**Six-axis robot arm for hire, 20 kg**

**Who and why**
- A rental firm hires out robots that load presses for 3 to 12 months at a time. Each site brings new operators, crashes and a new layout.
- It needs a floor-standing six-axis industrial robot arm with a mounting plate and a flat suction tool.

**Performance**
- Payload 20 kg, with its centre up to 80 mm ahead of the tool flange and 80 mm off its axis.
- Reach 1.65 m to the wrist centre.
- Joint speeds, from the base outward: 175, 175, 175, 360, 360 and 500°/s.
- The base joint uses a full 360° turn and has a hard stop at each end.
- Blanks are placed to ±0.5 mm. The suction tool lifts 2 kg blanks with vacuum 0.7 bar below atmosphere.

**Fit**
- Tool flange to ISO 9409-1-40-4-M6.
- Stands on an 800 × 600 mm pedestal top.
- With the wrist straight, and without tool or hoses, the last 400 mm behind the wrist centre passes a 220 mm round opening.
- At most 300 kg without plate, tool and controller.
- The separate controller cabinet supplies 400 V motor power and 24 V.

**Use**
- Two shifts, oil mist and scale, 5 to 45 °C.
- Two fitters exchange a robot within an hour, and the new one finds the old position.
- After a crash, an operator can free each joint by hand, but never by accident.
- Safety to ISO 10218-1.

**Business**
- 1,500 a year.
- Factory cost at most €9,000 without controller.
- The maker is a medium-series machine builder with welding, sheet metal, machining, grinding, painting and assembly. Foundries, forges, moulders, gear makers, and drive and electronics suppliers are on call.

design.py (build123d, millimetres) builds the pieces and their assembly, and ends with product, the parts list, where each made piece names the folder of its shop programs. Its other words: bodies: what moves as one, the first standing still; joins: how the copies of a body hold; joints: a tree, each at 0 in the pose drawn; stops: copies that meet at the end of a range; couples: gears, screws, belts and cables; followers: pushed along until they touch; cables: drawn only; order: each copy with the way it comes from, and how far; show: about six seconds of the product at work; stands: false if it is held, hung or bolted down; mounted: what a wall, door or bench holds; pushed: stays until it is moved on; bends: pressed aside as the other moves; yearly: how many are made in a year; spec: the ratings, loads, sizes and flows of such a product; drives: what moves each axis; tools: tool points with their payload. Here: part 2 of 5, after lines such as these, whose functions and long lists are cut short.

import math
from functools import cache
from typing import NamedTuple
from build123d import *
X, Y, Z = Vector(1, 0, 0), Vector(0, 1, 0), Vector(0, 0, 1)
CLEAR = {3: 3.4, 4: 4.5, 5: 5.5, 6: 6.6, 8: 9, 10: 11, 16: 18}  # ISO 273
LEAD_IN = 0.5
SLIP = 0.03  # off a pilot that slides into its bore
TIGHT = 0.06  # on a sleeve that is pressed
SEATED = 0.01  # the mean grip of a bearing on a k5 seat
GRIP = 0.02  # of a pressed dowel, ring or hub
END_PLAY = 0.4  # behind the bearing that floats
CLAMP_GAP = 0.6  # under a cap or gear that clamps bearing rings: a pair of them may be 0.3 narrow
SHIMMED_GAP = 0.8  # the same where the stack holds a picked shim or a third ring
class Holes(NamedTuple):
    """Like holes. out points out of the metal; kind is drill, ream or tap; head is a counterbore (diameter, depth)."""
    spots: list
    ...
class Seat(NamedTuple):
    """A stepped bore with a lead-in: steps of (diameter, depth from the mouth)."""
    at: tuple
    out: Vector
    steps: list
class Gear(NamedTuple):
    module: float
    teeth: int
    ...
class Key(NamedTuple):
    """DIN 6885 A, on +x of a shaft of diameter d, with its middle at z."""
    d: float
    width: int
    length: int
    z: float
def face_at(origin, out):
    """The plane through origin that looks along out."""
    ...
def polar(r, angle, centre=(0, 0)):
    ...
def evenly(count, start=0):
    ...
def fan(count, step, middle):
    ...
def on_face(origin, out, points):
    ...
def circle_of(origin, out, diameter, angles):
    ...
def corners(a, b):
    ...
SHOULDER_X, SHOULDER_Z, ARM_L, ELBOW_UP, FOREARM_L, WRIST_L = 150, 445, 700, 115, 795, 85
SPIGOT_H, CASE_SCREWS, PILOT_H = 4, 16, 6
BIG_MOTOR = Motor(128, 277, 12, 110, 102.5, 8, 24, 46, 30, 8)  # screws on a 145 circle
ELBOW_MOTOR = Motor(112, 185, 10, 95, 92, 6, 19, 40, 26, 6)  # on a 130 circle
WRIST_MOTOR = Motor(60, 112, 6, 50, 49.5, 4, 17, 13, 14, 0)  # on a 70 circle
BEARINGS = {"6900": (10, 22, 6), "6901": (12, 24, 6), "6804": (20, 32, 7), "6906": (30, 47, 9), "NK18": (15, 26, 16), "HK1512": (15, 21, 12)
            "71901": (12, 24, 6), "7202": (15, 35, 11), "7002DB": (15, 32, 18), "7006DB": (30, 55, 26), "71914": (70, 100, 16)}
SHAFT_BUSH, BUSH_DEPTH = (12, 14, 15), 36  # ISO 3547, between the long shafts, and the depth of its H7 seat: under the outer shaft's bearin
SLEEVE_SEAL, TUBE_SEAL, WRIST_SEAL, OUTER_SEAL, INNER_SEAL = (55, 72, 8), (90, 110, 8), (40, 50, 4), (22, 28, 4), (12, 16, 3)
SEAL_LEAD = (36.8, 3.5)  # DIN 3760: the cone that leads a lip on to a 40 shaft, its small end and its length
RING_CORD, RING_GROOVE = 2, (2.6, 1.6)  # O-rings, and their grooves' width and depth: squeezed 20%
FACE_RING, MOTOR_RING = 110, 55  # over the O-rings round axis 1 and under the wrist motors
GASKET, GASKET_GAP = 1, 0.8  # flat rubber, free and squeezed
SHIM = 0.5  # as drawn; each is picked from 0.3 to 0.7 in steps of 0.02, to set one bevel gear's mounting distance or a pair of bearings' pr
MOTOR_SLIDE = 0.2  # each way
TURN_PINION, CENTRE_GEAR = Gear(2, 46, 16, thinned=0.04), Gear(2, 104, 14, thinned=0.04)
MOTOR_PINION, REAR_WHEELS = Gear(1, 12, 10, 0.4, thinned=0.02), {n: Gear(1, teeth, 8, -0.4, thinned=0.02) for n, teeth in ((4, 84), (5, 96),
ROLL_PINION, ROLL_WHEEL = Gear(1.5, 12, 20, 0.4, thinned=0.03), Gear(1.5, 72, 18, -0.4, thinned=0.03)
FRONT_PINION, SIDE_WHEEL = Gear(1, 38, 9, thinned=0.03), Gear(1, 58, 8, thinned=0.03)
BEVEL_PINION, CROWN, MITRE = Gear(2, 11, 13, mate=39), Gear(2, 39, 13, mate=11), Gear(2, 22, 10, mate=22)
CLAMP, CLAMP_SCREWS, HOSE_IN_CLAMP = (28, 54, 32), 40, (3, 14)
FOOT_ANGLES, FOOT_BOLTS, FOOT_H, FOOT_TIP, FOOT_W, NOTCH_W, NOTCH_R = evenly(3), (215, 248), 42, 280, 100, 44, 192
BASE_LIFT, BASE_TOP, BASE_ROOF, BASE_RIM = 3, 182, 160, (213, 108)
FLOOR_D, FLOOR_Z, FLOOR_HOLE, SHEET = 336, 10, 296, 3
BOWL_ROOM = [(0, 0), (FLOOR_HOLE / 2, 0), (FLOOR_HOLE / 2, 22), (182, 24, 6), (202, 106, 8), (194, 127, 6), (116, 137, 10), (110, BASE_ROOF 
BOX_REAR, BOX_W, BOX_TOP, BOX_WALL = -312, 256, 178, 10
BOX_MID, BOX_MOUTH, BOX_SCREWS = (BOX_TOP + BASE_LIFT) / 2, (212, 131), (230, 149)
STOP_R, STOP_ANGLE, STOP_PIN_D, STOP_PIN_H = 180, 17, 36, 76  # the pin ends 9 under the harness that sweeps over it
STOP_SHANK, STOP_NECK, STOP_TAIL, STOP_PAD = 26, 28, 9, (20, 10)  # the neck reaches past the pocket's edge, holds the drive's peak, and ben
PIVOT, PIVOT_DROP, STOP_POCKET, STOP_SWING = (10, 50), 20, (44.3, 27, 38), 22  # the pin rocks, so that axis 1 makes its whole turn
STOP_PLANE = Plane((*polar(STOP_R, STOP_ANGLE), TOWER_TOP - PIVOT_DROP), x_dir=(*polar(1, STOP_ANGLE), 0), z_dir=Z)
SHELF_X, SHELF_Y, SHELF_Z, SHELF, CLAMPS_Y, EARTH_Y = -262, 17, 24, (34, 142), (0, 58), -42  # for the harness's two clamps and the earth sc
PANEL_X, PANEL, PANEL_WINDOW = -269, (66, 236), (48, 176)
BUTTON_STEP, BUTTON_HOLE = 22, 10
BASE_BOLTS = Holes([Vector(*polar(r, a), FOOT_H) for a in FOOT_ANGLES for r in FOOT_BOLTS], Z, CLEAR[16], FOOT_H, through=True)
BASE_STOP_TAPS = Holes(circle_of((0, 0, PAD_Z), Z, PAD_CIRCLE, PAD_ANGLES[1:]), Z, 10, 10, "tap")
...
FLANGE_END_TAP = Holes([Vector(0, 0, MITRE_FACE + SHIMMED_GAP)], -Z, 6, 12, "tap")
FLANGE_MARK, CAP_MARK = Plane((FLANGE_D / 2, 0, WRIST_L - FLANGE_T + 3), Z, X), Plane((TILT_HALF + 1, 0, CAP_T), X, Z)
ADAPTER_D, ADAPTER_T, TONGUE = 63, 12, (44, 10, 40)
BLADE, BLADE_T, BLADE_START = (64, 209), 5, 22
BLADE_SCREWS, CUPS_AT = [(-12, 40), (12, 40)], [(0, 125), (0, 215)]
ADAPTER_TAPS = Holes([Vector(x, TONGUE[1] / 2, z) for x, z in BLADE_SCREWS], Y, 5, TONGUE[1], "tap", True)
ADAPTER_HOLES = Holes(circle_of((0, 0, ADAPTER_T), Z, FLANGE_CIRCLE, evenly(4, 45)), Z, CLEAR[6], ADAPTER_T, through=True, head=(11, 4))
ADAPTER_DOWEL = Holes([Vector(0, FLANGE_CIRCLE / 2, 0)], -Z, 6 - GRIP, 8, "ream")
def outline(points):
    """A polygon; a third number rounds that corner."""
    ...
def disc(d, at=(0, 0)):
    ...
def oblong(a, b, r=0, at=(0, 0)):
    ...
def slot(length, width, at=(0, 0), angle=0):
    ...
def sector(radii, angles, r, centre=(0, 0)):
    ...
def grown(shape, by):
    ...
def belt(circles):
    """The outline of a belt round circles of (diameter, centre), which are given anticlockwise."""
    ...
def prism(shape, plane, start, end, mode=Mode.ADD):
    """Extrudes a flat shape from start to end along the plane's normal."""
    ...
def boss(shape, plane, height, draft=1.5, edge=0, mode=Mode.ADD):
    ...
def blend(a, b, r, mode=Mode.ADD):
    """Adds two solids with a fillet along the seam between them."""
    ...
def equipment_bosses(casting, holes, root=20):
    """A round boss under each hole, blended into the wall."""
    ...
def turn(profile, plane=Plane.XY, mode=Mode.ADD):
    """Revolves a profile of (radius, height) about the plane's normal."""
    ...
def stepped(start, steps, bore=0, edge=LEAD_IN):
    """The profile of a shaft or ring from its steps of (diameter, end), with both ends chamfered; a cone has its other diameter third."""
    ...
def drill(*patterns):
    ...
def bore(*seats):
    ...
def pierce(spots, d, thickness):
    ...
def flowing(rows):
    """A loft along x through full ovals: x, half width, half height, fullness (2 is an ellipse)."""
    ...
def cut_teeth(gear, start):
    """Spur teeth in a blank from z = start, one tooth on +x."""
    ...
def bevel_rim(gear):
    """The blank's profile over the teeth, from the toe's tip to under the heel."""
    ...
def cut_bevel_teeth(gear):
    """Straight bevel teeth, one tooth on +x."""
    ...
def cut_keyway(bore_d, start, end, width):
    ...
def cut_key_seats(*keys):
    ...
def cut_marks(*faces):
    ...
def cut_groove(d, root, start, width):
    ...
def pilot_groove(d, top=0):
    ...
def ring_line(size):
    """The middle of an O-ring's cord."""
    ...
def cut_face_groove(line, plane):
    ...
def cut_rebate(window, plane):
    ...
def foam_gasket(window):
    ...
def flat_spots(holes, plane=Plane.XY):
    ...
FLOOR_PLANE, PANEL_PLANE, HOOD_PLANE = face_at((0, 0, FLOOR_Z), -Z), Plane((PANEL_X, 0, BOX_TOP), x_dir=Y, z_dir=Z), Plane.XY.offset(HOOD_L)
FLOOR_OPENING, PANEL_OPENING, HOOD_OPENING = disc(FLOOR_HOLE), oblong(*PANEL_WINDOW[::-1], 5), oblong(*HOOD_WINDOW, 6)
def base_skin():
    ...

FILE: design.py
@cache
def base_room():
    inside = [(BOX_REAR + 14, 13, 4), (-196, 13, 10), (-178, 23, 10), (-140, 23), (-140, 68), (-236, BOX_TOP - BOX_WALL, 6), (BOX_REAR + 14, BOX_TOP - BOX_WALL, 4)]
    with BuildPart() as room:
        turn(BOWL_ROOM)
        for angle in FOOT_ANGLES:
            prism(oblong(80, NOTCH_W + 22, 20, (NOTCH_R + 29, 0)), Plane.XY.rotated((0, 0, angle)), 0, BASE_TOP, Mode.SUBTRACT)
        prism(outline(inside), Plane.XZ, BOX_WALL - BOX_W / 2, BOX_W / 2 - BOX_WALL)
        prism(oblong(*BOX_MOUTH, 16, (0, BOX_MID)), Plane.YZ, BOX_REAR - 5, BOX_REAR + 20)
        prism(PANEL_OPENING, PANEL_PLANE, -20, 5)
        prism(oblong(*SHELF, 8, (SHELF_X, SHELF_Y)), Plane.XY, 0, SHELF_Z, Mode.SUBTRACT)
    return room.part


def make_base():
    with BuildPart() as base:
        add(base_skin())
        add(base_room(), mode=Mode.SUBTRACT)
        prism(disc(FLOOR_D + 4), Plane.XY, 0, FLOOR_Z, Mode.SUBTRACT)
        bore(BASE_SEAT)
        cut_face_groove(ring_line(FACE_RING), Plane.XY.offset(BASE_TOP))
        cut_rebate(FLOOR_OPENING, FLOOR_PLANE)
        cut_rebate(PANEL_OPENING, PANEL_PLANE)
        prism(slot(*STOP_POCKET[:2], angle=90), STOP_PLANE, PIVOT_DROP - STOP_POCKET[2], PIVOT_DROP, Mode.SUBTRACT)
        drill(BASE_BOLTS, BASE_STOP_TAPS, BASE_PIVOT, BASE_PANEL_TAPS, BASE_BOX_TAPS, BASE_FLOOR_TAPS, BASE_CARRIER_HOLES, BASE_DOWEL, BASE_CLAMP_TAPS, BASE_EARTH_TAP)
        prism(slot(*GUIDE_SLOT), GUIDE_FLOOR, 0, BASE_GUIDE.depth, Mode.SUBTRACT)
        drill(BASE_GUIDE, BASE_FOOT_TAP, BASE_GREASE_HOLE, BASE_DRAIN, *BASE_OIL_WAYS)
        cut_marks(BASE_MARK)
    return base.part


STOP_PIN_PROFILE = stepped(-STOP_TAIL, [(STOP_SHANK, STOP_NECK), (STOP_SHANK, STOP_NECK + 10, STOP_PIN_D), (STOP_PIN_D, STOP_PIN_H)], edge=1.5)
STOP_PIN_EYE = Holes([X * (STOP_SHANK / 2)], X, PIVOT[0] + 0.2, STOP_SHANK, through=True)


def make_stop_pin():
    with BuildPart() as pin:
        turn(STOP_PIN_PROFILE)
        drill(STOP_PIN_EYE)
    return pin.part


def make_bottom_gasket():
    return foam_gasket(FLOOR_OPENING)


def make_panel_gasket():
    return foam_gasket(PANEL_OPENING)


def make_plate_gasket():
    return foam_gasket(HOOD_OPENING)


def make_bottom_cover():
    with BuildPart() as cover:
        prism(disc(FLOOR_D), Plane.XY, 0, SHEET)
        pierce(flat_spots(BASE_FLOOR_TAPS), CLEAR[6], SHEET)
    return cover.part


BUTTONS = [(x, 0) for x in fan(6, BUTTON_STEP, 0)]


def make_brake_panel():
    with BuildPart() as panel:
        prism(oblong(PANEL[1], PANEL[0], 4), Plane.XY, 0, SHEET)
        pierce(flat_spots(BASE_PANEL_TAPS, PANEL_PLANE), CLEAR[5], SHEET)
        pierce(BRAKE_SCREWS, CLEAR[3], SHEET)
        pierce(BUTTONS, BUTTON_HOLE, SHEET)
    return panel.part


def hood_rim():
    return oblong(BOX_W, BOX_TOP - BASE_LIFT, 10)


@cache
def hood_skin():
    with BuildPart() as hood:
        boss(hood_rim(), Plane.XY, HOOD_L, 2, 5)
    return hood.part


@cache
def hood_room():
    with BuildPart() as hood:
        boss(grown(hood_rim(), -HOOD_WALL), Plane.XY, HOOD_L - HOOD_END, 2, 2.5)
        boss(HOOD_OPENING, Plane.XY.offset(HOOD_L - HOOD_END), HOOD_END, 2)
    return hood.part


def make_connector_box():
    with BuildPart() as hood:
        add(hood_skin())
        add(hood_room(), mode=Mode.SUBTRACT)
        cut_rebate(HOOD_OPENING, HOOD_PLANE)
        drill(HOOD_HOLES, HOOD_TAPS)
    return hood.part


def make_box_gasket():
    with BuildPart() as gasket:
        prism(hood_rim(), Plane.XY, 0, GASKET)
        prism(oblong(*BOX_MOUTH, 16), Plane.XY, 0, GASKET, Mode.SUBTRACT)
        pierce(corners(*BOX_SCREWS), CLEAR[6], GASKET)
    return gasket.part


def about(centre, points):
    return [(centre[0] + u, centre[1] + v) for u, v in points]


SOCKET_SCREWS = about(POWER_AT, corners(POWER_SOCKET[2], POWER_SOCKET[2])) + about(SIGNAL_AT, corners(SIGNAL_SOCKET[2], SIGNAL_SOCKET[2]))
BATTERY_EARS = [(0, BATTERY_SCREWS / 2), (0, -BATTERY_SCREWS / 2)]
PLATE_SCREWS = SOCKET_SCREWS + about(BATTERY_AT, BATTERY_EARS) + about(MEASURE_AT, MEASURE_SCREWS)


def make_connector_plate():
    with BuildPart() as plate:
        prism(oblong(*CONNECTOR_PLATE, 18), Plane.XY, 0, SHEET)
        pierce(flat_spots(HOOD_TAPS), CLEAR[5], SHEET)
        pierce(PLATE_SCREWS, CLEAR[3], SHEET)
        for at, d in ((POWER_AT, POWER_SOCKET[0]), (SIGNAL_AT, SIGNAL_SOCKET[0]), (AIR_AT, 12)):
            pierce([at], d + 0.5, SHEET)
    return plate.part


SLEEVE_PROFILE = stepped(SLEEVE_Z[0], [(SLEEVE_D + TIGHT, SLEEVE_Z[1]), (SLEEVE_COLLAR, SLEEVE_Z[2]), (SLEEVE_D, SLEEVE_Z[3])], SLEEVE_BORE, 1)


def make_cable_sleeve():
    with BuildPart() as sleeve:
        turn(SLEEVE_PROFILE)
    return sleeve.part


# ---- Turret

def tie_pad(top, width, root=45):
    """A step on the dome, drawn from the mould sideways, that a mounting tie is screwed to."""
    section = grown(oblong(width, TIE_PAD_H, 2, (0, -TIE_PAD_H / 2)), root * math.tan(math.radians(PAD_DRAFT)))
    with BuildPart() as pad:
        boss(section, face_at(top.origin, -Y).offset(-root), root + 25, PAD_DRAFT)
        prism(disc(2 * TIE_PAD_R), Plane.XY, SKIRT_Z, MOTOR_1_Z, Mode.INTERSECT)
    return pad.part


@cache
def turret_skin():
    side, half, shoulder = Plane.XZ, SEAT_HALF, (SHOULDER_X, SHOULDER_Z)
    with BuildPart() as seat:
        prism(outline([(MOTOR_1_X - half, -half, 12), (-60, -half), (-60, half), (MOTOR_1_X - half, half, 12), (MOTOR_1_X - half - 2, 0)]), Plane.XY, SEAT_UNDER - 2, MOTOR_1_Z)
        prism(outline([(-half, SEAT_UNDER), (0, SEAT_UNDER - 2), (half, SEAT_UNDER), (half, MOTOR_1_Z), (-half, MOTOR_1_Z)]), Plane.YZ, -250, 0, Mode.INTERSECT)
    with BuildPart() as upright:
        boss(outline(UPRIGHT), side, UPRIGHT_NEAR, 2, 13)
        boss(outline(UPRIGHT), side, -UPRIGHT_FAR, 2, 13)
        boss(sector(*SHOULDER_LUGS[0], 8, shoulder), side, SHOULDER_LUG_Y, 1.5, 4)
        fillet(upright.edges(Select.NEW), 10)
    with BuildPart() as dome:
        turn(DISC)
    with BuildPart() as turret:
        for way in (1, -1):  # lifting loop
            boss(outline(LOOP), side, way * LOOP_T / 2, 3, 5)
        prism(outline(LOOP_EYE), side, -LOOP_T, LOOP_T, Mode.SUBTRACT)
        blend(upright.part, dome.part, 20)
        turn([(0, -BARREL_FAR), (BARREL_R - 14, -BARREL_FAR), (BARREL_R + 1, -26, 14), (BARREL_R + 2, 0), (BARREL_R, BARREL_NEAR, 7), (0, BARREL_NEAR)], face_at(SHOULDER, -Y))
        add(seat.part)
        boss(sector(*SHOULDER_LUGS[1], 8, shoulder), side, SHOULDER_LUG_Y, 1.5, 4)
        lug = Plane.XY.rotated((0, 0, STOP_ANGLE + 180)).offset(SEAT_UNDER + 6)
        boss(oblong(STOP_LUG_R[1] - STOP_LUG_R[0], 22, 8, (sum(STOP_LUG_R) / 2, 0)), lug, STOP_LUG_Z - SEAT_UNDER - 6, 4, 3)
        prism(outline(BUTTRESS), Plane.YZ, *BUTTRESS_X)
        boss(oblong(CLAMP[0] + 6, CLAMP[1] + 8, 8), Plane(TURRET_CLAMP).offset(-110), 110)
        add([tie_pad(*pad) for pad in zip(TIE_SEATS, TIE_PAD_WIDTHS)])
        boss(outline(MARK_BLOCK), side, MARK_BLOCK_Y, 2)
        boss(slot(ENTRY[0] + 4, ENTRY[1] + 4, angle=90), ENTRY_PLANE.offset(-10), 10, 5)
    return turret.part


@cache
def turret_rooms():
    """The cable way, the shoulder's oil room and the skirt's hollow."""
    x, z, width, height = TURRET_WINDOW
    with BuildPart() as cables:
        prism(outline(TURRET_ROOM), Plane.XZ, 8 - UPRIGHT_FAR, UPRIGHT_NEAR - 10)
        prism(slot(height, width, (x, z), 90), Plane.XZ, -BARREL_FAR - 4, 0)
    with BuildPart() as oil:
        turn([(0, 24 - BARREL_FAR), (92, 24 - BARREL_FAR, 6), (92, BARREL_NEAR), (0, BARREL_NEAR)], face_at(SHOULDER, -Y))
    with BuildPart() as skirt:
        prism(disc(SKIRT_BORE), Plane.XY, SKIRT_Z, TURRET_FACE)
    return cables.part, oil.part, skirt.part


def make_turret():
    with BuildPart() as turret:
        add(turret_skin())
        add(list(turret_rooms()), mode=Mode.SUBTRACT)
        bore(TURRET_SEAT_1, TURRET_SEAL_SEAT, TURRET_MOTOR_SEAT_1, TURRET_SEAT_2, TURRET_MOTOR_SEAT_2)
        drill(TURRET_TAPS_1, TURRET_TAPS_2, TURRET_MOTOR_TAPS_1, TURRET_MOTOR_TAPS_2, TURRET_CLAMP_TAPS, TURRET_PLUGS, TURRET_FILL, TURRET_ENTRY_TAPS, TURRET_SKIRT_TAP)
        drill(TURRET_DRAIN, TURRET_OIL_WAY, TURRET_GAUGE_TAPS, TURRET_LUG_TAP, *TURRET_STRAP_TAPS)
        prism(oblong(*SKIRT_POCKET), Plane.XZ, SKIRT_POCKET_Y, SKIRT_POCKET_Y + 20, Mode.SUBTRACT)
        cut_marks(*TURRET_MARKS)
    return turret.part


def make_calibration_cover():
    with BuildPart() as cover:
        prism(oblong(*GAUGE_COVER), Plane.XY, 0, GAUGE_COVER_T)
        pierce(GAUGE_SCREWS, CLEAR[4], GAUGE_COVER_T)
    return cover.part


SUN_PILOT, SUN_CIRCLE = 70, 90
CENTRE_GEAR_PROFILE = stepped(0, [(2 * CENTRE_GEAR.tip, CENTRE_GEAR.width)], SUN_PILOT)
CENTRE_GEAR_HOLES = Holes(circle_of((0, 0, CENTRE_GEAR.width), Z, SUN_CIRCLE, evenly(6)), Z, CLEAR[6], CENTRE_GEAR.width, through=True, head=(11, 6.5))
TURN_PINION_L = 38
TURN_PINION_PROFILE = stepped(0, [(2 * TURN_PINION.tip, TURN_PINION.width), (44, TURN_PINION_L)], BIG_MOTOR.shaft)
TURN_PINION_TAP = Holes([Vector(-22, 0, 27)], -X, 6, 11, "tap", True)


def make_centre_gear():
    with BuildPart() as gear:
        turn(CENTRE_GEAR_PROFILE)
        cut_teeth(CENTRE_GEAR, 0)
        drill(CENTRE_GEAR_HOLES)
    return gear.part


def make_turn_pinion():
    with BuildPart() as gear:
        turn(TURN_PINION_PROFILE)
        cut_teeth(TURN_PINION, 0)
        cut_keyway(BIG_MOTOR.shaft, 0, TURN_PINION_L, BIG_MOTOR.key)
        drill(TURN_PINION_TAP)
    return gear.part

# ---- Lower arm

def arm_shell(wall=0):
    """The crowned box that runs the arm's length; with wall, the room inside it."""
    sections = []
    for z, half, back, edge, crown in ARM_ROWS:
        w = half - wall
        with BuildSketch(Plane.XY.offset(z)) as section:
            with BuildLine():
                Polyline((w - 2, edge + wall), (w, ARM_PARTING - wall), (w - 0.6, back - wall), (0.6 - w, back - wall), (-w, ARM_PARTING - wall), (2 - w, edge + wall))
                ThreePointArc((2 - w, edge + wall), (0, crown + wall), (w - 2, edge + wall))
            make_face()
            fillet(section.vertices().group_by(Axis.Y)[0], 9 - wall / 2)
            fillet(section.vertices().group_by(Axis.Y)[-1], 3)
        sections.append(section.sketch.face())
    loft(sections)


def arm_end(z, way, nose, flange, floor, crown, straight):
    """Cuts the shell back to a round nose, so that the screw circle lies open round it."""
    profile = [(flange, 90), (flange, floor), (nose, floor, 3), (nose - 2, crown - 9, 12), (nose - 24, crown + 10), (nose - 24, 230), (170, 230), (170, 90)]
    section = Plane((0, 0, z), x_dir=X * way, z_dir=-Z * way).location * outline(profile)
    revolve(section, Axis((0, 0, z), Y), 180, mode=Mode.SUBTRACT)
    for side in (section, section.mirror(Plane.YZ)):
        extrude(side, straight, dir=Z * way, mode=Mode.SUBTRACT)


def arm_flange(z, r, face):
    top = -face + ARM_FLANGE_T + 2
    turn([(0, -face), (r - 1, -face), (r, -ARM_PARTING), (r - 0.6, top, 3), (0, top)], face_at((0, 0, z), -Y))


def damper_seats(z, way, angle, r, y):
    """The two flanks of a stop lug; a damper's face lies in a plane through the axis, so that it is struck squarely."""
    seats = []
    for side in (1, -1):
        along, across = polar(1, angle)
        out, normal = Vector(side * across, 0, way * along), Vector(side * along, 0, -way * across)
        seats.append(Plane(Vector(0, -y, z) + out * r - normal * DAMPER[2], x_dir=out, z_dir=normal + Y * math.tan(math.radians(LUG_DRAFT))))
    return seats


def stop_lug(stop):
    """The outline of a stop lug at its root in the arm's wall, that plane, and its height."""
    root = DAMPER[1] / 2 + (13 if stop[1] > 0 else 7)
    left, right = [[s.origin + s.x_dir * x - s.y_dir * (root / s.y_dir.Y) for x in (-DAMPER[0] / 2 - 2, DAMPER[0] / 2 + 2)] for s in damper_seats(*stop)]
    plane = face_at((0, left[0].Y, 0), Y)
    return outline([(p.X, -p.Z, 1.5) for p in (left + right[::-1])[::-stop[1]]]), plane, root + DAMPER[1] / 2 + 2


DAMPER_SEATS = [seat for stop in ARM_STOPS for seat in damper_seats(*stop)]
ARM_DAMPER_TAPS = [Holes([seat.from_local_coords((s * DAMPER_SCREWS / 2, 0)) for s in (1, -1)], seat.z_dir, 5, 10, "tap") for seat in DAMPER_SEATS]


@cache
def arm_skin():
    with BuildPart() as arm:
        arm_shell()
        equipment_bosses(arm, ARM_BOSS_TAPS)
        arm_end(0, 1, NOSE_2, ARM_FLANGE_2 - 8, ARM_FLANGE_T + 1 - ARM_FACE_2, 184, 22)
        arm_end(ARM_L, -1, NOSE_3, ARM_FLANGE_3 - 8, ARM_FLANGE_T + 1 - ARM_FACE_3, 178, 14)
        arm_flange(0, ARM_FLANGE_2, ARM_FACE_2)
        arm_flange(ARM_L, ARM_FLANGE_3, ARM_FACE_3)
        turn([(60, 140), (ARM_FLANGE_3 - 3, 140), (ARM_FLANGE_3 - 4, 158, 2), (60.6, 158, 2)], face_at((0, 0, ARM_L), -Y))  # rim round the screws
        for clamp in ARM_CLAMPS:
            boss(oblong(*CLAMP_PAD, 8, (0, CLAMP_PAD_Y)), Plane(clamp).offset(-11), 11, 5)
        for stop in ARM_STOPS:
            lug, root, height = stop_lug(stop)
            boss(lug, root, height, LUG_DRAFT)
        boss(oblong(64, 18, 6, (0, lug.center().Y - 3)), root.offset(height), 5 - height, 3, mode=Mode.SUBTRACT)  # the elbow's lug is hollow
    return arm.part


@cache
def arm_room():
    with BuildPart() as room:
        arm_shell(ARM_WALL)
        a, b = NOSE_2 - 14, NOSE_3 - 13
        plan = [(-a, -a, a - 1), (a, -a, a - 1), (a, 30), (100, 30), (100, ARM_L - 22), (b, ARM_L - 22), (b, ARM_L + b, b - 1), (-b, ARM_L + b, b - 1), (-b, ARM_L - 22), (-100, ARM_L - 22), (-100, 30), (-a, 30)]
        prism(outline(plan), Plane.XZ, 100, 220, Mode.INTERSECT)
        for z, r, face in ((0, ARM_FLANGE_2, ARM_FACE_2), (ARM_L, ARM_FLANGE_3, ARM_FACE_3)):
            turn([(0, 100), (r + 25, 100), (r - 6, ARM_FLANGE_T + 2 - face), (0, ARM_FLANGE_T + 2 - face)], face_at((0, 0, z), -Y), Mode.SUBTRACT)
        for stop in ARM_STOPS:  # a thicker band of wall leads each lug's load into the sides
            lug, root, _ = stop_lug(stop)
            prism(oblong(200, 70, at=(0, lug.center().Y)), root, -10, 10, Mode.SUBTRACT)
    return room.part


def arm_windows():
    with BuildSketch() as windows:
        for z, a, b in ARM_OVALS:
            with Locations((0, z)):
                Ellipse(a, b)
        with Locations((0, ARM_SLOT[0])):
            SlotOverall(*ARM_SLOT[1:], rotation=90)
        for z, d in ARM_DROP_HOLES:
            with Locations((0, z)):
                Circle(d / 2)
    return windows.sketch


def make_lower_arm():
    with BuildPart() as arm:
        add(arm_skin())
        add(arm_room(), mode=Mode.SUBTRACT)
        prism(arm_windows(), Plane.XZ, 156, 220, Mode.SUBTRACT)
        bore(*ARM_SEATS)
        drill(ARM_HOLES_2, ARM_HOLES_3, ARM_DOWELS, ARM_BOSS_TAPS, ARM_CLAMP_TAPS, *ARM_DAMPER_TAPS)
        cut_marks(*ARM_MARKS)
    return arm.part


# ---- Elbow housing

@cache
def house_skin():
    side = Plane.XZ
    with BuildPart() as house:
        prism(outline(HOUSE_SECTION), Plane.YZ, HOUSE_REAR, HOUSE_FRONT - 4)
        fillet(house.faces().sort_by(Axis.X)[-1].edges(), 14)
        equipment_bosses(house, HOUSE_BOSS_TAPS)
        turn([(0, -20), (NOSE_D / 2 + 3, -20), (NOSE_D / 2 + 1, 0), (0, 0)], face_at(HOUSE_TUBE_SEAT.at, X))
        turn([(0, -20), (23, -20), (21, 0), (0, 0)], face_at(HOUSE_FRONT_PLUG.spots[0], X))
        turn([(0, -ELBOW_FAR), (ELBOW_R - 8, -ELBOW_FAR), (ELBOW_R, -70, 12), (ELBOW_R + 2, 0), (ELBOW_R, ELBOW_NEAR, 5), (0, ELBOW_NEAR)], side)
        for way in (1, -1):
            boss(outline(CHIN), side, way * CHIN_HALF, CHIN_DRAFT, 14)
        for y, z in COVER_LUGS:
            turn([(0, 0), (8, 0), (8, 26), (3, 42), (0, 42)], Plane((HOUSE_REAR, y, z), x_dir=(0, -y, ELBOW_UP - z), z_dir=X))
        boss(disc(ARM_BOSS_D), face_at(HOUSE_PAD, -Y).offset(-11), 11, 7, 2)
        for holes in (*HOUSE_GLAND_TAPS, HOUSE_DRAIN):
            boss(disc(holes.d + 15), face_at(holes.spots[0], Y).offset(-24), 24, 3)
        boss(outline(CLAMP_LUG), side, 2 - CHIN_HALF, CHIN_DRAFT, 3)
        lug = sector(ELBOW_LUG_R, ELBOW_LUG, 10)
        boss(lug, side.offset(60), ELBOW_LUG_Y - 60, 2, 3)
        boss(grown(lug, -9.5), side.offset(ELBOW_LUG_Y), HOUSE_HALF + 4 - ELBOW_LUG_Y, 0.5, mode=Mode.SUBTRACT)
    return house.part


def gear_window():
    return belt([(2 * r, (0, z)) for r, z in zip(GEAR_WINDOW, (ELBOW_UP, COUNTER_Z))])


PLATE_RING_LINE = grown(gear_window(), 5)  # its groove stays on the ledge though the core shifts


@cache
def house_rooms():
    """The motor bay with the wrist gears' room, and the elbow's oil room."""
    with BuildPart() as bay:
        for start, end in ((HOUSE_REAR, PLATE_X), (PLATE_X + LEDGE_T, WEB_X[0]), (WEB_X[1], FRONT_WALL_X)):
            prism(outline(BAY), Plane.YZ, start, end)
        prism(gear_window(), Plane.YZ, PLATE_X, PLATE_X + LEDGE_T)
        prism(disc(TUBE_CORE, (0, ELBOW_UP)), Plane.YZ, WEB_X[0], HOUSE_FRONT)
        add([face_at(p, Y).location * Solid.make_sphere(BAY_DOME_R) for p in (*BAY_DOMES, PAD_FEED)], mode=Mode.SUBTRACT)
    with BuildPart() as oil:
        turn([(0, 22 - ELBOW_FAR), (80, 22 - ELBOW_FAR, 6), (82, 54, 6), (58, 54), (58, ELBOW_NEAR), (0, ELBOW_NEAR)], Plane.XZ)
        prism(outline([(20, -68), (120, -20, 20), (146, 29), (20, 29)]), Plane.XZ, 10 - CHIN_HALF, CHIN_HALF - 10)
        prism(outline([(-64, 72), (-24, 29), (100, 29), (100, 100), (-64, 100)]), Plane.YZ, -100, 100, Mode.SUBTRACT)
    return bay.part, oil.part


def make_elbow_housing():
    with BuildPart() as house:
        add(house_skin())
        add(list(house_rooms()), mode=Mode.SUBTRACT)
        bore(HOUSE_SEAT_3, HOUSE_MOTOR_SEAT, HOUSE_TUBE_SEAT, HOUSE_COUNTER_SEAT)
        drill(HOUSE_TAPS_3, HOUSE_MOTOR_TAPS, HOUSE_BOSS_TAPS, HOUSE_COVER_TAPS, HOUSE_PLATE_TAPS, HOUSE_DOWELS, HOUSE_NOSE_TAPS, HOUSE_FRONT_PLUG, HOUSE_OIL_WAYS, HOUSE_SIDE_PLUG, HOUSE_DRAIN, *HOUSE_GLAND_TAPS, HOUSE_CLAMP_TAPS)
        cut_marks(HOUSE_MARK)
    return house.part


COVER_HOLES = Holes([Vector(y, z, COVER_LUG_H + 2) for y, z in COVER_LUGS], Z, CLEAR[5], COVER_LUG_H + 2, through=True, head=(10, 2))


@cache
def cover_room():
    with BuildPart() as room:
        boss(grown(outline(HOUSE_SECTION), -COVER_WALL), Plane.XY, COVER_L - COVER_WALL, COVER_DRAFT, 8)
        for at in COVER_LUGS:
            turn([(0, 0), (10.5, 0), (13, COVER_L), (0, COVER_L)], Plane((*at, 0)), Mode.SUBTRACT)
    return room.part


@cache
def cover_skin():
    with BuildPart() as cover:
        boss(outline(HOUSE_SECTION), Plane.XY, COVER_L, COVER_DRAFT, 12)
        for at in COVER_LUGS:  # a lug, and a flute over it for the driver
            boss(disc(16, at), Plane.XY, COVER_LUG_H + 2, 3)
            turn([(0, COVER_LUG_H + 2), (6.5, COVER_LUG_H + 2), (8.5, COVER_L), (0, COVER_L)], Plane((*at, 0)), Mode.SUBTRACT)
    return cover.part


def make_rear_cover():
    with BuildPart() as cover:
        add(cover_skin())
        add(cover_room(), mode=Mode.SUBTRACT)
        drill(COVER_HOLES)
    return cover.part


def make_cover_gasket():
    with BuildPart() as gasket:
        prism(outline(HOUSE_SECTION), Plane.XY, 0, GASKET)
        prism(grown(outline(HOUSE_SECTION), -7), Plane.XY, 0, GASKET, Mode.SUBTRACT)
        for at in COVER_LUGS:
            prism(disc(15, at), Plane.XY, 0, GASKET)
        pierce(COVER_LUGS, CLEAR[5], GASKET)
    return gasket.part


# The motor plate lies with its motor face on z = 0; x and y are the housing's y and z.
RING_RECESS_D, RING_RECESS_H = MOTOR_RING + 1, RING_GROOVE[1]  # an O-ring under each motor's flange seals it wherever it is set
MOTOR_PLATE_PILOTS = [Seat((*at, RING_RECESS_H), -Z, [(WRIST_MOTOR.pilot + 2 * MOTOR_SLIDE, PILOT_H + 0.5 - RING_RECESS_H), (WRIST_MOTOR.shaft + 3, MOTOR_PLATE_T - RING_RECESS_H)]) for at in MOTORS_AT]
MOTOR_PLATE_SEATS = [Seat((0, z, MOTOR_PLATE_T), Z, [(outside, width + END_PLAY), (outside - 4, 8)]) for z, (_, outside, width) in ((ELBOW_UP, BEARINGS["6900"]), (COUNTER_Z, BEARINGS["6901"]))]
MOTOR_PLATE_TAPS = Holes([Vector(*p, 0) for at in MOTORS_AT for p in about(at, corners(WRIST_MOTOR.bolts, WRIST_MOTOR.bolts))], -Z, 4, 8.5, "tap")
MOTOR_PLATE_HOLES = Holes([Vector(p.Y, p.Z, MOTOR_PLATE_T) for p in HOUSE_PLATE_TAPS.spots], Z, CLEAR[5], MOTOR_PLATE_T, through=True)
MOTOR_PLATE_DOWELS = Holes([Vector(p.Y, p.Z, MOTOR_PLATE_T) for p in HOUSE_DOWELS.spots], Z, PLATE_DOWEL[0], 8, "ream")


def plate_rim(gap=1.5, corner=11):
    """What passes along the bay, and past its domes, with this gap."""
    notched = grown(outline(BAY), -gap) - [disc(2 * (BAY_DOME_R + 2 + gap), (p.Y - 2, p.Z)) for p in BAY_DOMES]
    return grown(grown(notched.face(), -corner), corner)


def make_motor_plate():
    with BuildPart() as plate:
        prism(plate_rim(), Plane.XY, 0, MOTOR_PLATE_T)
        pierce(MOTORS_AT, RING_RECESS_D, RING_RECESS_H)
        bore(*MOTOR_PLATE_PILOTS, *MOTOR_PLATE_SEATS)
        cut_face_groove(PLATE_RING_LINE, Plane.XY.offset(MOTOR_PLATE_T))
        drill(MOTOR_PLATE_TAPS, MOTOR_PLATE_HOLES, MOTOR_PLATE_DOWELS)
    return plate.part


NOSE_PROFILE = stepped(-NOSE_SPIGOT - CLAMP_GAP, [(HOUSE_TUBE_SEAT.steps[0][0] - SLIP, 0), (NOSE_D, NOSE_T)], TUBE_SHOULDER + 1)  # its spigot centres the seal and clamps the outer rings, with the screws at 2.5 N m
NOSE_GROOVE = pilot_groove(TUBE_BEARING[1])  # its O-ring seals at any clamp gap
NOSE_SEAT = Seat((0, 0, NOSE_T), Z, [(TUBE_SEAL[1], TUBE_SEAL[2] + 1)])
NOSE_HOLES = Holes([Vector(p.Y, p.Z - ELBOW_UP, NOSE_T) for p in HOUSE_NOSE_TAPS.spots], Z, CLEAR[5], NOSE_T, through=True, head=(10, 5.5))


def make_nose_ring():
    with BuildPart() as ring:
        turn(NOSE_PROFILE)
        cut_groove(*NOSE_GROOVE)
        bore(NOSE_SEAT)
        drill(NOSE_HOLES)
        cut_marks(NOSE_MARK)
    return ring.part


# ---- Forearm

TUBE_SEAT_D, WRIST_RING_LINE = TUBE_BEARING[0] + SEATED, grown(slot(2 * (SIDE_Y + FLARE_ROOM_R), 2 * FLARE_ROOM_R), 2.8)
RING_SHOULDER, TUBE_LEAD = 80, (85, 5.5)  # behind the inner rings, and the seal's cone
JOURNAL_END = HOUSE_FRONT - NOSE_SPIGOT
TUBE_JOURNAL = stepped(TUBE_END, [(TUBE_SEAT_D, JOURNAL_END), (RING_SHOULDER, JOURNAL_END + 1), (TUBE_LEAD[0], JOURNAL_END + 1 + TUBE_LEAD[1], TUBE_SEAL[0]), (TUBE_SEAL[0], HUB_X + 1)], edge=1)[:-3]


def plug_boss(plug):
    boss(disc(24), face_at(plug.spots[0], plug.out).offset(-14), 14, 7)


@cache
def tube_skin():
    with BuildPart() as tube:
        turn([(0, TUBE_END), *TUBE_JOURNAL, *TUBE, (0, TUBE[-1][1])], Plane.YZ)
        flowing(FLARE)
        plug_boss(TUBE_FILL)
    return tube.part


def flare_room():
    with BuildSketch() as room:
        with Locations((SIDE_Y, 0), (-SIDE_Y, 0)):
            Circle(FLARE_ROOM_R)
        Rectangle(2 * SIDE_Y, FLARE_WAIST)
    return room.sketch.face()


def screw_flutes():
    return [oblong(*FLUTE, (WRIST_X - FLARE_LIP - FLUTE[0] / 2, y)) for y, _ in WRIST_SCREWS[:2]]


def make_forearm_tube():
    with BuildPart() as tube:
        add(tube_skin())
        turn([(0, TUBE_ROOM[0][1]), *TUBE_ROOM, (0, FLARE_FLOOR)], Plane.YZ, Mode.SUBTRACT)
        prism(flare_room(), Plane.YZ, FLARE_FLOOR, WRIST_X, Mode.SUBTRACT)
        for side in (1, -1):
            prism(Sketch(screw_flutes()), Plane.XY, side * FLUTE_FLOOR, side * 60, Mode.SUBTRACT)
        bore(TUBE_FRONT_SEAT, Seat((TUBE_END, 0, 0), -X, [TUBE_PILOT]))
        cut_face_groove(WRIST_RING_LINE, Plane.YZ.offset(WRIST_X))
        drill(TUBE_WRIST_HOLES, TUBE_FILL, TUBE_DOWELS, TUBE_WHEEL_TAPS, TUBE_WHEEL_DOWELS)
        cut_marks(TUBE_MARK)
    return tube.part


# ---- Wrist housing

@cache
def wrist_skin():
    with BuildPart() as wrist:
        flowing(WRIST_ROWS)
        turn([(0, -CHEEK_OUT), (CHEEK_R, -CHEEK_OUT), (CHEEK_R, CHEEK_OUT), (0, CHEEK_OUT)], Plane.XZ)
        for seat in WRIST_CHEEK_SEATS:
            prism(disc(2 * CHEEK_R + 2), face_at(seat.at, seat.out), 0, 10, Mode.SUBTRACT)
        for side in (1, -1):
            boss(oblong(*SCOOP), face_at((CROTCH_X, 0, side * SCOOP_Z), Z * side + X * math.tan(math.radians(SCOOP_SLOPE))), 9, -40, mode=Mode.SUBTRACT)
        plug_boss(WRIST_DRAIN)
    return wrist.part


@cache
def wrist_room():
    """The gap between the cheeks, and the hollow behind it."""
    with BuildPart() as room:
        prism(oblong(140, 2 * CHEEK_IN, CROTCH_R, (CROTCH_X + 70, 0)), Plane.XY, -60, 60)
        prism(oblong(52, 78, 12), Plane.YZ, WRIST_BACK + 24, CROTCH_X + 12)
    return room.part


def make_wrist_housing():
    with BuildPart() as wrist:
        add(wrist_skin())
        add(wrist_room(), mode=Mode.SUBTRACT)
        bore(*WRIST_CHEEK_SEATS, *WRIST_KEEPER_SEATS, *WRIST_SIDE_SEATS, WRIST_SHAFT_SEAT)
        drill(WRIST_SIDE_BORES, WRIST_NEEDLE_SEATS, WRIST_OIL_WAYS, WRIST_TAPS, WRIST_DOWELS, WRIST_KEEPER_TAPS, *WRIST_COVER_TAPS, WRIST_DRAIN)
        cut_marks(CHEEK_MARK)
    return wrist.part


WRIST_COVER_PROFILE = stepped(-PILOT_H, [(CROWN_ROOM_D - SLIP, 0), (WRIST_COVER_D, WRIST_COVER_T)], edge=0.8)
WRIST_COVER_SEAT = Seat((0, 0, -PILOT_H), -Z, [(BEARINGS["7202"][1], 10.5 + SHIM)])
WRIST_COVER_HOLES = Holes(circle_of((0, 0, WRIST_COVER_T), Z, WRIST_COVER_CIRCLE, evenly(6, 30)), Z, CLEAR[4], WRIST_COVER_T, through=True, head=(7.5, 4))
WRIST_COVER_GROOVE = pilot_groove(CROWN_ROOM_D)


def make_wrist_cover():
    with BuildPart() as cover:
        turn(WRIST_COVER_PROFILE)
        cut_groove(*WRIST_COVER_GROOVE)
        bore(WRIST_COVER_SEAT)
        drill(WRIST_COVER_HOLES)
    return cover.part


# Its spigot clamps a side shaft's outer rings and their shim on the seat's floor; its flange never meets the housing.
KEEPER_SPIGOT = SIDE_BEARING_DEPTH - KEEPER_RECESS + SHIMMED_GAP
KEEPER_PROFILE = stepped(-KEEPER_SPIGOT, [(BEARINGS["7002DB"][1] - SLIP, 0), (KEEPER_D, KEEPER_T)], KEEPER_BORE, 0.3)
KEEPER_HOLES = Holes(circle_of((0, 0, KEEPER_T), Z, KEEPER_CIRCLE, evenly(4, 45)), Z, CLEAR[5], KEEPER_T, through=True)


def make_bearing_keeper():
    with BuildPart() as keeper:
        turn(KEEPER_PROFILE)
        drill(KEEPER_HOLES)
    return keeper.part


# ---- Wrist drive: a shaft's z is the forearm's x

class Wheel(NamedTuple):
    """A spur gear that is pressed on over its key: teeth from z = start, and the steps of its blank."""
    gear: Gear
    start: float
    steps: list
    key: Key

    @property
    def bore(self):
        return self.key.d + SEATED - GRIP


JOURNAL, BEARING_W, SIDE_D, SIDE_END = BEARINGS["6900"][0], BEARINGS["6900"][2], BEARINGS["7002DB"][0], SIDE_WHEEL_L - WRIST_BACK
MOTOR_FACE_X = PLATE_X - MOTOR_PLATE_T
SHANK_END, COUNTER_HUB_L = MOTOR_FACE_X + WRIST_MOTOR.shaft_l, 28
# Each key alone bears its axis' peak at under 100 MPa. The outer shaft's wall takes no deeper seat than that of a 3 x 3 key.
PINION_KEY = Key(PINION_SHANK[0], 3, 12, SHANK_END - 11)
COUNTERSHAFT_KEY = Key(BEARINGS["6901"][0], 4, 25, PLATE_X + COUNTER_HUB_L / 2)
OUTER_SHAFT_KEYS = [Key(SHAFT_5[1], 3, 20, z) for z in (SHAFT_5_BEARING_X - 10.5, FLARE_FLOOR + 10.5)]
INNER_SHAFT_KEYS = [Key(JOURNAL, 3, 20, z + HUB_L / 2) for z in (PLATE_X, PINION_6_X)]
SIDE_SHAFT_KEY = Key(SIDE_D, 5, 25, SIDE_END - SIDE_WHEEL_L / 2)


def wheel_of(gear, start, length, hub, key):
    steps = [(hub, start), (2 * gear.tip, start + gear.width), (hub, length)]
    return Wheel(gear, start, steps[(start == 0):2 + (length > start + gear.width)], key)


COUNTER_WHEEL = wheel_of(REAR_WHEELS[4], WHEEL_X[4] - PLATE_X, COUNTER_HUB_L, 20, COUNTERSHAFT_KEY)
SMALL_BORE_WHEEL = wheel_of(REAR_WHEELS[6], WHEEL_X[6] - PLATE_X, HUB_L, 17, INNER_SHAFT_KEYS[0])
LARGE_BORE_WHEEL = wheel_of(REAR_WHEELS[5], 0, SHAFT_5_BEARING_X - WHEEL_X[5], 27, OUTER_SHAFT_KEYS[0])
OUTER_PINION = wheel_of(FRONT_PINION, PINION_5_X - FLARE_FLOOR, HUB_L, 27, OUTER_SHAFT_KEYS[1])
INNER_PINION = wheel_of(FRONT_PINION, 0, HUB_L, 17, INNER_SHAFT_KEYS[1])
SIDE_GEAR = wheel_of(SIDE_WHEEL, COLLAR, SIDE_WHEEL_L, 24, SIDE_SHAFT_KEY)

def keyed_wheel(wheel):
    with BuildPart() as gear:
        turn(stepped(0, wheel.steps, wheel.bore, 0.3))
        cut_teeth(wheel.gear, wheel.start)
        cut_keyway(wheel.key.d, 0, wheel.steps[-1][1], wheel.key.width)
    return gear.part


def make_counter_wheel():
    return keyed_wheel(COUNTER_WHEEL)


def make_small_bore_wheel():
    return keyed_wheel(SMALL_BORE_WHEEL)


def make_large_bore_wheel():
    return keyed_wheel(LARGE_BORE_WHEEL)


def make_outer_pinion():
    return keyed_wheel(OUTER_PINION)


def make_inner_pinion():
    return keyed_wheel(INNER_PINION)


def make_side_wheel():
    return keyed_wheel(SIDE_GEAR)


# The motor's maker presses each pinion over its key into the bare rotor, which stands on the anvil, and then builds the motor: bearing and seal pass over the teeth.
SHANK_D = PINION_SHANK[0] + GRIP  # one diameter up to the teeth


def motor_pinion_profile(n):
    return stepped(SHANK_END - PINION_SHANK[1], [(SHANK_D, WHEEL_X[n] - 1), (2 * MOTOR_PINION.tip, WHEEL_X[n] - 1 + MOTOR_PINION.width)], edge=0.3)


def motor_pinion(n):
    with BuildPart() as pinion:
        turn(motor_pinion_profile(n))
        cut_teeth(MOTOR_PINION, WHEEL_X[n] - 1)
        cut_key_seats(PINION_KEY)
    return pinion.part


def make_motor_pinion_4():
    return motor_pinion(4)


def make_motor_pinion_5():
    return motor_pinion(5)


def make_motor_pinion_6():
    return motor_pinion(6)


ROLL_PINION_X, COUNTER_END = ROLL_WHEEL_X - 1, WEB_X[0] + BEARINGS["HK1512"][2]
COUNTERSHAFT_SEATS = COUNTERSHAFT_KEY.d + SEATED, BEARINGS["HK1512"][0]
COUNTERSHAFT_PROFILE = stepped(PLATE_X - BEARING_W, [(COUNTERSHAFT_SEATS[0], PLATE_X + COUNTER_HUB_L), (14.5, ROLL_PINION_X), (2 * ROLL_PINION.tip, ROLL_PINION_X + ROLL_PINION.width), (COUNTERSHAFT_SEATS[1], COUNTER_END - 0.1)])


def make_countershaft():
    with BuildPart() as shaft:
        turn(COUNTERSHAFT_PROFILE)
        cut_teeth(ROLL_PINION, ROLL_PINION_X)
        cut_key_seats(COUNTERSHAFT_KEY)
    return shaft.part


ROLL_WHEEL_END = TUBE_BEARINGS_X[0] + TUBE_PILOT[1]
ROLL_WHEEL_GROOVE = pilot_groove(TUBE_PILOT[0], ROLL_WHEEL_END)  # its O-ring keeps the elbow's oil out of the tube
ROLL_WHEEL_PROFILE = stepped(SHAFT_5_BEARING_X, [(42, ROLL_WHEEL_X), (2 * ROLL_WHEEL.tip, ROLL_WHEEL_X + ROLL_WHEEL.width), (RING_SHOULDER, TUBE_BEARINGS_X[0]), (TUBE_PILOT[0] - SLIP, ROLL_WHEEL_END)], SHAFT_WAY)
ROLL_WHEEL_SEAT = Seat((0, 0, SHAFT_5_BEARING_X), -Z, [(BEARINGS["6804"][1], BEARINGS["6804"][2] + END_PLAY), (OUTER_SEAL[1], SEAL_DEPTH)])
ROLL_WHEEL_HOLES = Holes([Vector(p.Y, p.Z, ROLL_WHEEL_X) for p in TUBE_WHEEL_TAPS.spots], -Z, CLEAR[6], TUBE_BEARINGS_X[0] - ROLL_WHEEL_X, through=True, head=(11, 12))
ROLL_WHEEL_DOWELS = Holes([Vector(p.Y, p.Z, TUBE_BEARINGS_X[0]) for p in TUBE_WHEEL_DOWELS.spots], Z, 6, 8, "ream")


def make_roll_wheel():
    with BuildPart() as gear:
        turn(ROLL_WHEEL_PROFILE)
        cut_groove(*ROLL_WHEEL_GROOVE)
        cut_teeth(ROLL_WHEEL, ROLL_WHEEL_X)
        bore(ROLL_WHEEL_SEAT)
        drill(ROLL_WHEEL_HOLES, ROLL_WHEEL_DOWELS)
    return gear.part


TRACK_L, TRACK_UNDER, TRACK_LEAD = 10, 0.1, (0.8, 1.2)  # ground into drawn stock; the cone's drop in diameter, and its length
BUSH_TRACK = (40, 0.05)  # the inner shaft's tracks run on through its bushes: their length, and what e8 takes off


def tracked(d, start, end, length=TRACK_L, under=TRACK_UNDER):
    """The steps of a drawn bar with a seal's track and its cone at each end."""
    track, small, cone = d - under, d - TRACK_LEAD[0], TRACK_LEAD[1]
    return [(small, start + cone, track), (track, start + length), (d, end - length), (track, end - cone), (track, end, small)]


OUTER_SHAFT_ENDS = WHEEL_X[5], PINION_6_X - 1
OUTER_SHAFT_PROFILE = stepped(OUTER_SHAFT_ENDS[0], [(SHAFT_5[1] + SEATED, SHAFT_5_BEARING_X + BEARINGS["6804"][2]), *tracked(SHAFT_5[0], SHAFT_5_BEARING_X + BEARINGS["6804"][2], FLARE_FLOOR - BEARINGS["6804"][2]), (SHAFT_5[1] + SEATED, OUTER_SHAFT_ENDS[1])], SHAFT_5[2])
OUTER_SHAFT_SEATS = [Seat((0, 0, z), out, [(INNER_SEAL[1], INNER_SEAL[2] + LEAD_IN), (SHAFT_BUSH[1], BUSH_DEPTH)]) for z, out in zip(OUTER_SHAFT_ENDS, (-Z, Z))]
INNER_SHAFT_PROFILE = stepped(PLATE_X - BEARING_W, [(JOURNAL + SEATED, PLATE_X + HUB_L), *tracked(SHAFT_6, PLATE_X + HUB_L, PINION_6_X, *BUSH_TRACK), (JOURNAL + SEATED, INNER_BEARING_X + BEARING_W)])


def make_outer_shaft():
    with BuildPart() as shaft:
        turn(OUTER_SHAFT_PROFILE)
        bore(*OUTER_SHAFT_SEATS)
        cut_key_seats(*OUTER_SHAFT_KEYS)
    return shaft.part


def make_inner_shaft():
    with BuildPart() as shaft:
        turn(INNER_SHAFT_PROFILE)
        cut_key_seats(*INNER_SHAFT_KEYS)
    return shaft.part


# The bevel gears come from a gear maker as lapped pairs. They and their shafts have the cones' apex as their origin.
SIDE_SHAFT_TAP = Holes([Z * (SIDE_END - SHIMMED_GAP)], Z, 6, 13, "tap")


def make_side_shaft():
    rim = bevel_rim(BEVEL_PINION)
    with BuildPart() as shaft:
        turn([(0, rim[0][1]), *rim, (rim[2][0] + 0.5, SIDE_HEAD_X), *stepped(SIDE_HEAD_X - LEAD_IN, [(SIDE_D + SEATED, SIDE_SHAFT_TAP.spots[0].Z)])[1:-1]])
        cut_bevel_teeth(BEVEL_PINION)
        cut_key_seats(SIDE_SHAFT_KEY)
        drill(SIDE_SHAFT_TAP)
    return shaft.part


CROWN_SEAT_Z, CROWN_RELIEF_Z, CROWN_TOP, CROWN_BORE = 2, 9.5, CROWN_BACK - SIDE_Y, 19
CROWN_HOLES = Holes(circle_of((0, 0, CROWN_TOP), Z, CROWN_CIRCLE, evenly(6, 30)), Z, CLEAR[5], CROWN_TOP - CROWN_SEAT_Z, through=True, head=(9, 7.5))
CROWN_PIN_ROOM = 0.1  # the bore centres a crown wheel and the screws' grip drives it; its dowels back them up, bedded in retaining compound once the shim is picked
CROWN_DOWELS = Holes(circle_of((0, 0, CROWN_SEAT_Z), Z, CROWN_CIRCLE, evenly(3, 60)), -Z, PIN + CROWN_PIN_ROOM, 7, "ream")


def make_crown_wheel():
    rim, r = bevel_rim(CROWN), CROWN_BORE / 2
    with BuildPart() as gear:
        turn([(r, CROWN_SEAT_Z + LEAD_IN), (r + LEAD_IN, CROWN_SEAT_Z), (CROWN_HUB / 2, CROWN_SEAT_Z), (CROWN_HUB / 2, CROWN_RELIEF_Z), (rim[0][0], CROWN_RELIEF_Z), *rim, (rim[2][0], CROWN_TOP), (r, CROWN_TOP)])
        cut_bevel_teeth(CROWN)
        drill(CROWN_HOLES, CROWN_DOWELS)
    return gear.part


def make_crown_shim():
    with BuildPart() as shim:
        prism(disc(CROWN_HUB), Plane.XY, 0, SHIM)
        pierce([(0, 0)], CROWN_BORE + 0.2, SHIM)
        pierce(flat_spots(CROWN_HOLES) + flat_spots(CROWN_DOWELS), CLEAR[5], SHIM)
    return shim.part


TILT_SIDE_Z, SHOULDER_OF_CROWN, COVER_BEARING_Z = TILT_HALF - SIDE_Y, CROWN_SEAT_Z - SHIM, CROWN_TOP + 0.5
CROWN_STEPS = [(CROWN_HUB, SHOULDER_OF_CROWN - SEAL_LEAD[1]), (CROWN_HUB, SHOULDER_OF_CROWN, SEAL_LEAD[0]), (CROWN_BORE - SEATED, COVER_BEARING_Z), (BEARINGS["7202"][0] + SEATED, COVER_BEARING_Z + BEARINGS["7202"][2])]
TRUNNION_PROFILE = stepped(TILT_SIDE_Z - CROWN_PILOT[1], [(CROWN_PILOT[0] - SEATED, TILT_SIDE_Z), *CROWN_STEPS])
TRUNNION_HOLES = Holes([Vector(p.X, p.Y, SHOULDER_OF_CROWN) for p in CROWN_HOLES.spots], Z, CLEAR[5], SHOULDER_OF_CROWN - TILT_SIDE_Z, through=True)
TRUNNION_DOWELS = Holes([p - Z * SHIM for p in CROWN_DOWELS.spots], Z, PIN - GRIP, TRUNNION_HOLES.depth, "ream", True)
MITRE_SEAT, CROSS_TIP_Z = MITRE_BORE + SEATED, -SIDE_Y - TIP_BEARING_Y - BEARINGS["71901"][2]
MITRE_PINS = Holes(circle_of((0, 0, MITRE_BACK), Z, MITRE_CIRCLE, evenly(3)), Z, PIN, 6)  # three spring pins carry each mitre gear's torque: they give to the holes' pitch error, and leave no play
CROSS_SHOULDER_Z = MITRE_BACK - SIDE_Y + BEARINGS["6906"][2]
CROSS_SHAFT_PROFILE = stepped(CROSS_TIP_Z, [(MITRE_SEAT, MITRE_BACK - SIDE_Y), (BEARINGS["6906"][0] + SEATED, CROSS_SHOULDER_Z), (35, CROSS_SHOULDER_Z + 1), *CROWN_STEPS])
CROSS_SHAFT_TAPS = Holes(TRUNNION_HOLES.spots, Z, 5, 9, "tap")
CROSS_SHAFT_DOWELS = Holes(TRUNNION_DOWELS.spots, Z, PIN - GRIP, 6.5, "ream")
CROSS_SHAFT_PINS = Holes([p - Z * SIDE_Y for p in MITRE_PINS.spots], -Z, PIN, 7, "ream")


def make_trunnion():
    with BuildPart() as trunnion:
        turn(TRUNNION_PROFILE)
        drill(TRUNNION_HOLES, TRUNNION_DOWELS)
    return trunnion.part


def make_cross_shaft():
    with BuildPart() as shaft:
        turn(CROSS_SHAFT_PROFILE)
        drill(CROSS_SHAFT_TAPS, CROSS_SHAFT_DOWELS, CROSS_SHAFT_PINS)
    return shaft.part


def make_mitre_gear():
    heel, r = bevel_rim(MITRE)[1], MITRE_BORE / 2
    with BuildPart() as gear:
        turn([(r, MITRE_FACE), (MITRE_FACE * heel[0] / heel[1], MITRE_FACE), heel, (sum(heel) - MITRE_BACK, MITRE_BACK), (r + LEAD_IN, MITRE_BACK), (r, MITRE_BACK - LEAD_IN)])
        cut_bevel_teeth(MITRE)
        drill(MITRE_PINS)
    return gear.part


TUBE_SPAN = TUBE_BEARINGS_X[1] - TUBE_BEARINGS_X[0] - TUBE_BEARING[2]
SIDE_BEARING_Z, NEEDLES_END = -WRIST_BACK - SIDE_BEARING_DEPTH - BEARINGS["7002DB"][2], SIDE_HEAD_X + BEARINGS["NK18"][2]
SPACERS = {  # bore, outside, length
    "Tube spacer": (TUBE_SHOULDER, 99.8, TUBE_SPAN),
    "Side spacer": (SIDE_D + 0.4, 19, SIDE_BEARING_Z - NEEDLES_END),
    "Hub spacer": (SIDE_D + 0.4, 19, SIDE_BEARING_DEPTH),
    "Side sleeve": (22, 26, SIDE_BEARING_Z - NEEDLES_END - SHIM - 0.2),
    "Cross spacer": (MITRE_BORE + 0.4, 16, TIP_BEARING_Y + MITRE_FACE),
    "Flange spacer": (BEARINGS["7006DB"][0] + 0.4, 36, NOSE_BEARING_X - MITRE_BACK - SHIM),
}
# Its collar lies in the tube spacer, which keeps it in line for the journal. Both are ground to one length: the grip of their seats preloads the bearings.
JOURNAL_SPACER_STEPS = [(RING_SHOULDER - 1, 16), (TUBE_SHOULDER - 1, TUBE_SPAN - 16), (RING_SHOULDER - 1, TUBE_SPAN)]
JOURNAL_SPACER_PROFILE = stepped(0, JOURNAL_SPACER_STEPS, TUBE_BEARING[0] + 0.4)


def ring(inside, outside, length, edge=0.3):
    with BuildPart() as part:
        turn(stepped(0, [(outside, length)], inside, edge))
    return part.part


def make_tube_spacer():
    return ring(*SPACERS["Tube spacer"])


def make_journal_spacer():
    with BuildPart() as spacer:
        turn(JOURNAL_SPACER_PROFILE)
    return spacer.part


def make_side_spacer():
    return ring(*SPACERS["Side spacer"])


def make_hub_spacer():
    return ring(*SPACERS["Hub spacer"])


def make_side_sleeve():
    return ring(*SPACERS["Side sleeve"])


def make_cross_spacer():
    return ring(*SPACERS["Cross spacer"])


def make_flange_spacer():
    return ring(*SPACERS["Flange spacer"])


# ---- Tilt body, flange and tool

TILT_EDGE = 4


def tilt_outline():
    with BuildSketch() as side:
        Circle(TILT_R)
        Rectangle(TILT_NOSE, 2 * TILT_R, align=(Align.MIN, Align.CENTER))
    return side.sketch.face()


def make_tilt_body():
    with BuildPart() as body:
        prism(tilt_outline(), Plane.XZ, -TILT_HALF, TILT_HALF)
        fillet([e for e in body.edges() if abs(e.center().Y) > 1 and e.center().X < TILT_NOSE - 1], TILT_EDGE)
        bore(TILT_NOSE_SEAT, TILT_CROSS_SEAT)
        drill(TILT_CAP_TAPS, TILT_CROWN_TAPS, TILT_DOWELS, *TILT_PLUGS)
        cut_marks(TILT_MARK)
    return body.part


CAP_SPIGOT, CAP_BORE = BEARINGS["7006DB"][1], 47  # the spigot centres the seal and clamps the outer rings
CAP_SEAT = Seat((0, 0, CAP_T), Z, [(WRIST_SEAL[1], WRIST_SEAL[2] + 1), (CAP_BORE, CAP_T)])
CAP_HOLES = Holes(on_face(CAP_SEAT.at, Z, CAP_SCREWS), Z, CLEAR[4], CAP_T, through=True)


def make_flange_cap():
    with BuildPart() as cap:
        prism(oblong(2 * TILT_HALF, 2 * TILT_R, TILT_EDGE), Plane.XY, 0, CAP_T)
        turn(stepped(-PILOT_H - CLAMP_GAP, [(CAP_SPIGOT - SLIP, 1)], CAP_BORE))
        cut_groove(*pilot_groove(CAP_SPIGOT))
        bore(CAP_SEAT)
        drill(CAP_HOLES)
        cut_marks(CAP_MARK)
    return cap.part


FLANGE_PROFILE = stepped(MITRE_FACE + SHIMMED_GAP, [(MITRE_SEAT, MITRE_BACK + SHIMMED_GAP), (BEARINGS["7006DB"][0] + SEATED, TILT_NOSE - PILOT_H), (SEAL_LEAD[0], TILT_NOSE - PILOT_H + SEAL_LEAD[1], WRIST_SEAL[0]), (WRIST_SEAL[0], WRIST_L - FLANGE_T), (FLANGE_D, WRIST_L)])
FLANGE_MITRE_PINS = Holes([p + Z * SHIMMED_GAP for p in MITRE_PINS.spots], -Z, PIN, 7, "ream")
FLANGE_SEAT = Seat((0, 0, WRIST_L), Z, [FLANGE_BORE])


def make_tool_flange():
    with BuildPart() as flange:
        turn(FLANGE_PROFILE)
        bore(FLANGE_SEAT)
        drill(FLANGE_TAPS, FLANGE_DOWEL, FLANGE_END_TAP, FLANGE_MITRE_PINS)
        cut_marks(FLANGE_MARK)
    return flange.part


ADAPTER_SPIGOT = (FLANGE_BORE[0] - SLIP, FLANGE_BORE[1] - 1)
ADAPTER_PROFILE = stepped(-ADAPTER_SPIGOT[1], [(ADAPTER_SPIGOT[0], 0), (ADAPTER_D, ADAPTER_T + 1)], edge=0.3)


def make_tool_adapter():
    with BuildPart() as adapter:
        turn(ADAPTER_PROFILE)
        prism(disc(ADAPTER_D), Plane.XY, ADAPTER_T, ADAPTER_T + 1, Mode.SUBTRACT)
        prism(oblong(*TONGUE[:2]), Plane.XY, ADAPTER_T, ADAPTER_T + TONGUE[2])
        drill(ADAPTER_HOLES, ADAPTER_TAPS, ADAPTER_DOWEL)
    return adapter.part


def make_tool_blade():
    with BuildPart() as blade:
        prism(oblong(*BLADE, 12, (0, BLADE_START + BLADE[1] / 2)), Plane.XY, 0, BLADE_T)
        pierce(BLADE_SCREWS, CLEAR[5], BLADE_T)
        pierce(CUPS_AT, 13.5, BLADE_T)
    return blade.part


# ---- Circuit boards, bare

def bare_board(size, screws):
    with BuildPart() as board:
        prism(oblong(*size), Plane.XY, 0, BOARD_T)
        pierce(screws, 3.2, BOARD_T)
    return board.part


def make_measurement_board():
    return bare_board(MEASURE_BOARD, MEASURE_SCREWS)


def make_brake_board():
    return bare_board(BRAKE_BOARD, BRAKE_SCREWS)


# ---- Bought servo motors

SOCKET_L, PLUG_THREAD = 16, 10
MOTOR_PLUGS = {"Power plug": (-16, 23, 48), "Resolver plug": (18, 12, 34)}  # place along the lid, thread, length
WRIST_SOCKETS = (-9, 9)
MOTOR_SEALS = {BIG_MOTOR: (24, 35, 7), ELBOW_MOTOR: (19, 30, 7), WRIST_MOTOR: (17, 28, 7)}  # in the pilot: every motor's shaft runs in gear oil


def motor_socket(m, plug, out=0):
    return face_at((MOTOR_PLUGS[plug][0], m.side / 2 + SOCKET_L + out, m.length - m.lid + 13), Y)


def motor_levels(m):
    """Heights of the front wall, stator, brake and rear wall, and the frame's end."""
    return [round(f * (m.length - m.lid)) for f in (0.09, 0.13, 0.62, 0.68, 0.9, 1)]


def motor_section(m):
    with BuildSketch() as section:
        RectangleRounded(m.side, m.side, 3)
        with Locations(*corners(m.bolts + 1.5 * m.screw, m.bolts + 1.5 * m.screw)):
            Circle(2.1 * m.screw, mode=Mode.SUBTRACT)
    return section.sketch.face()
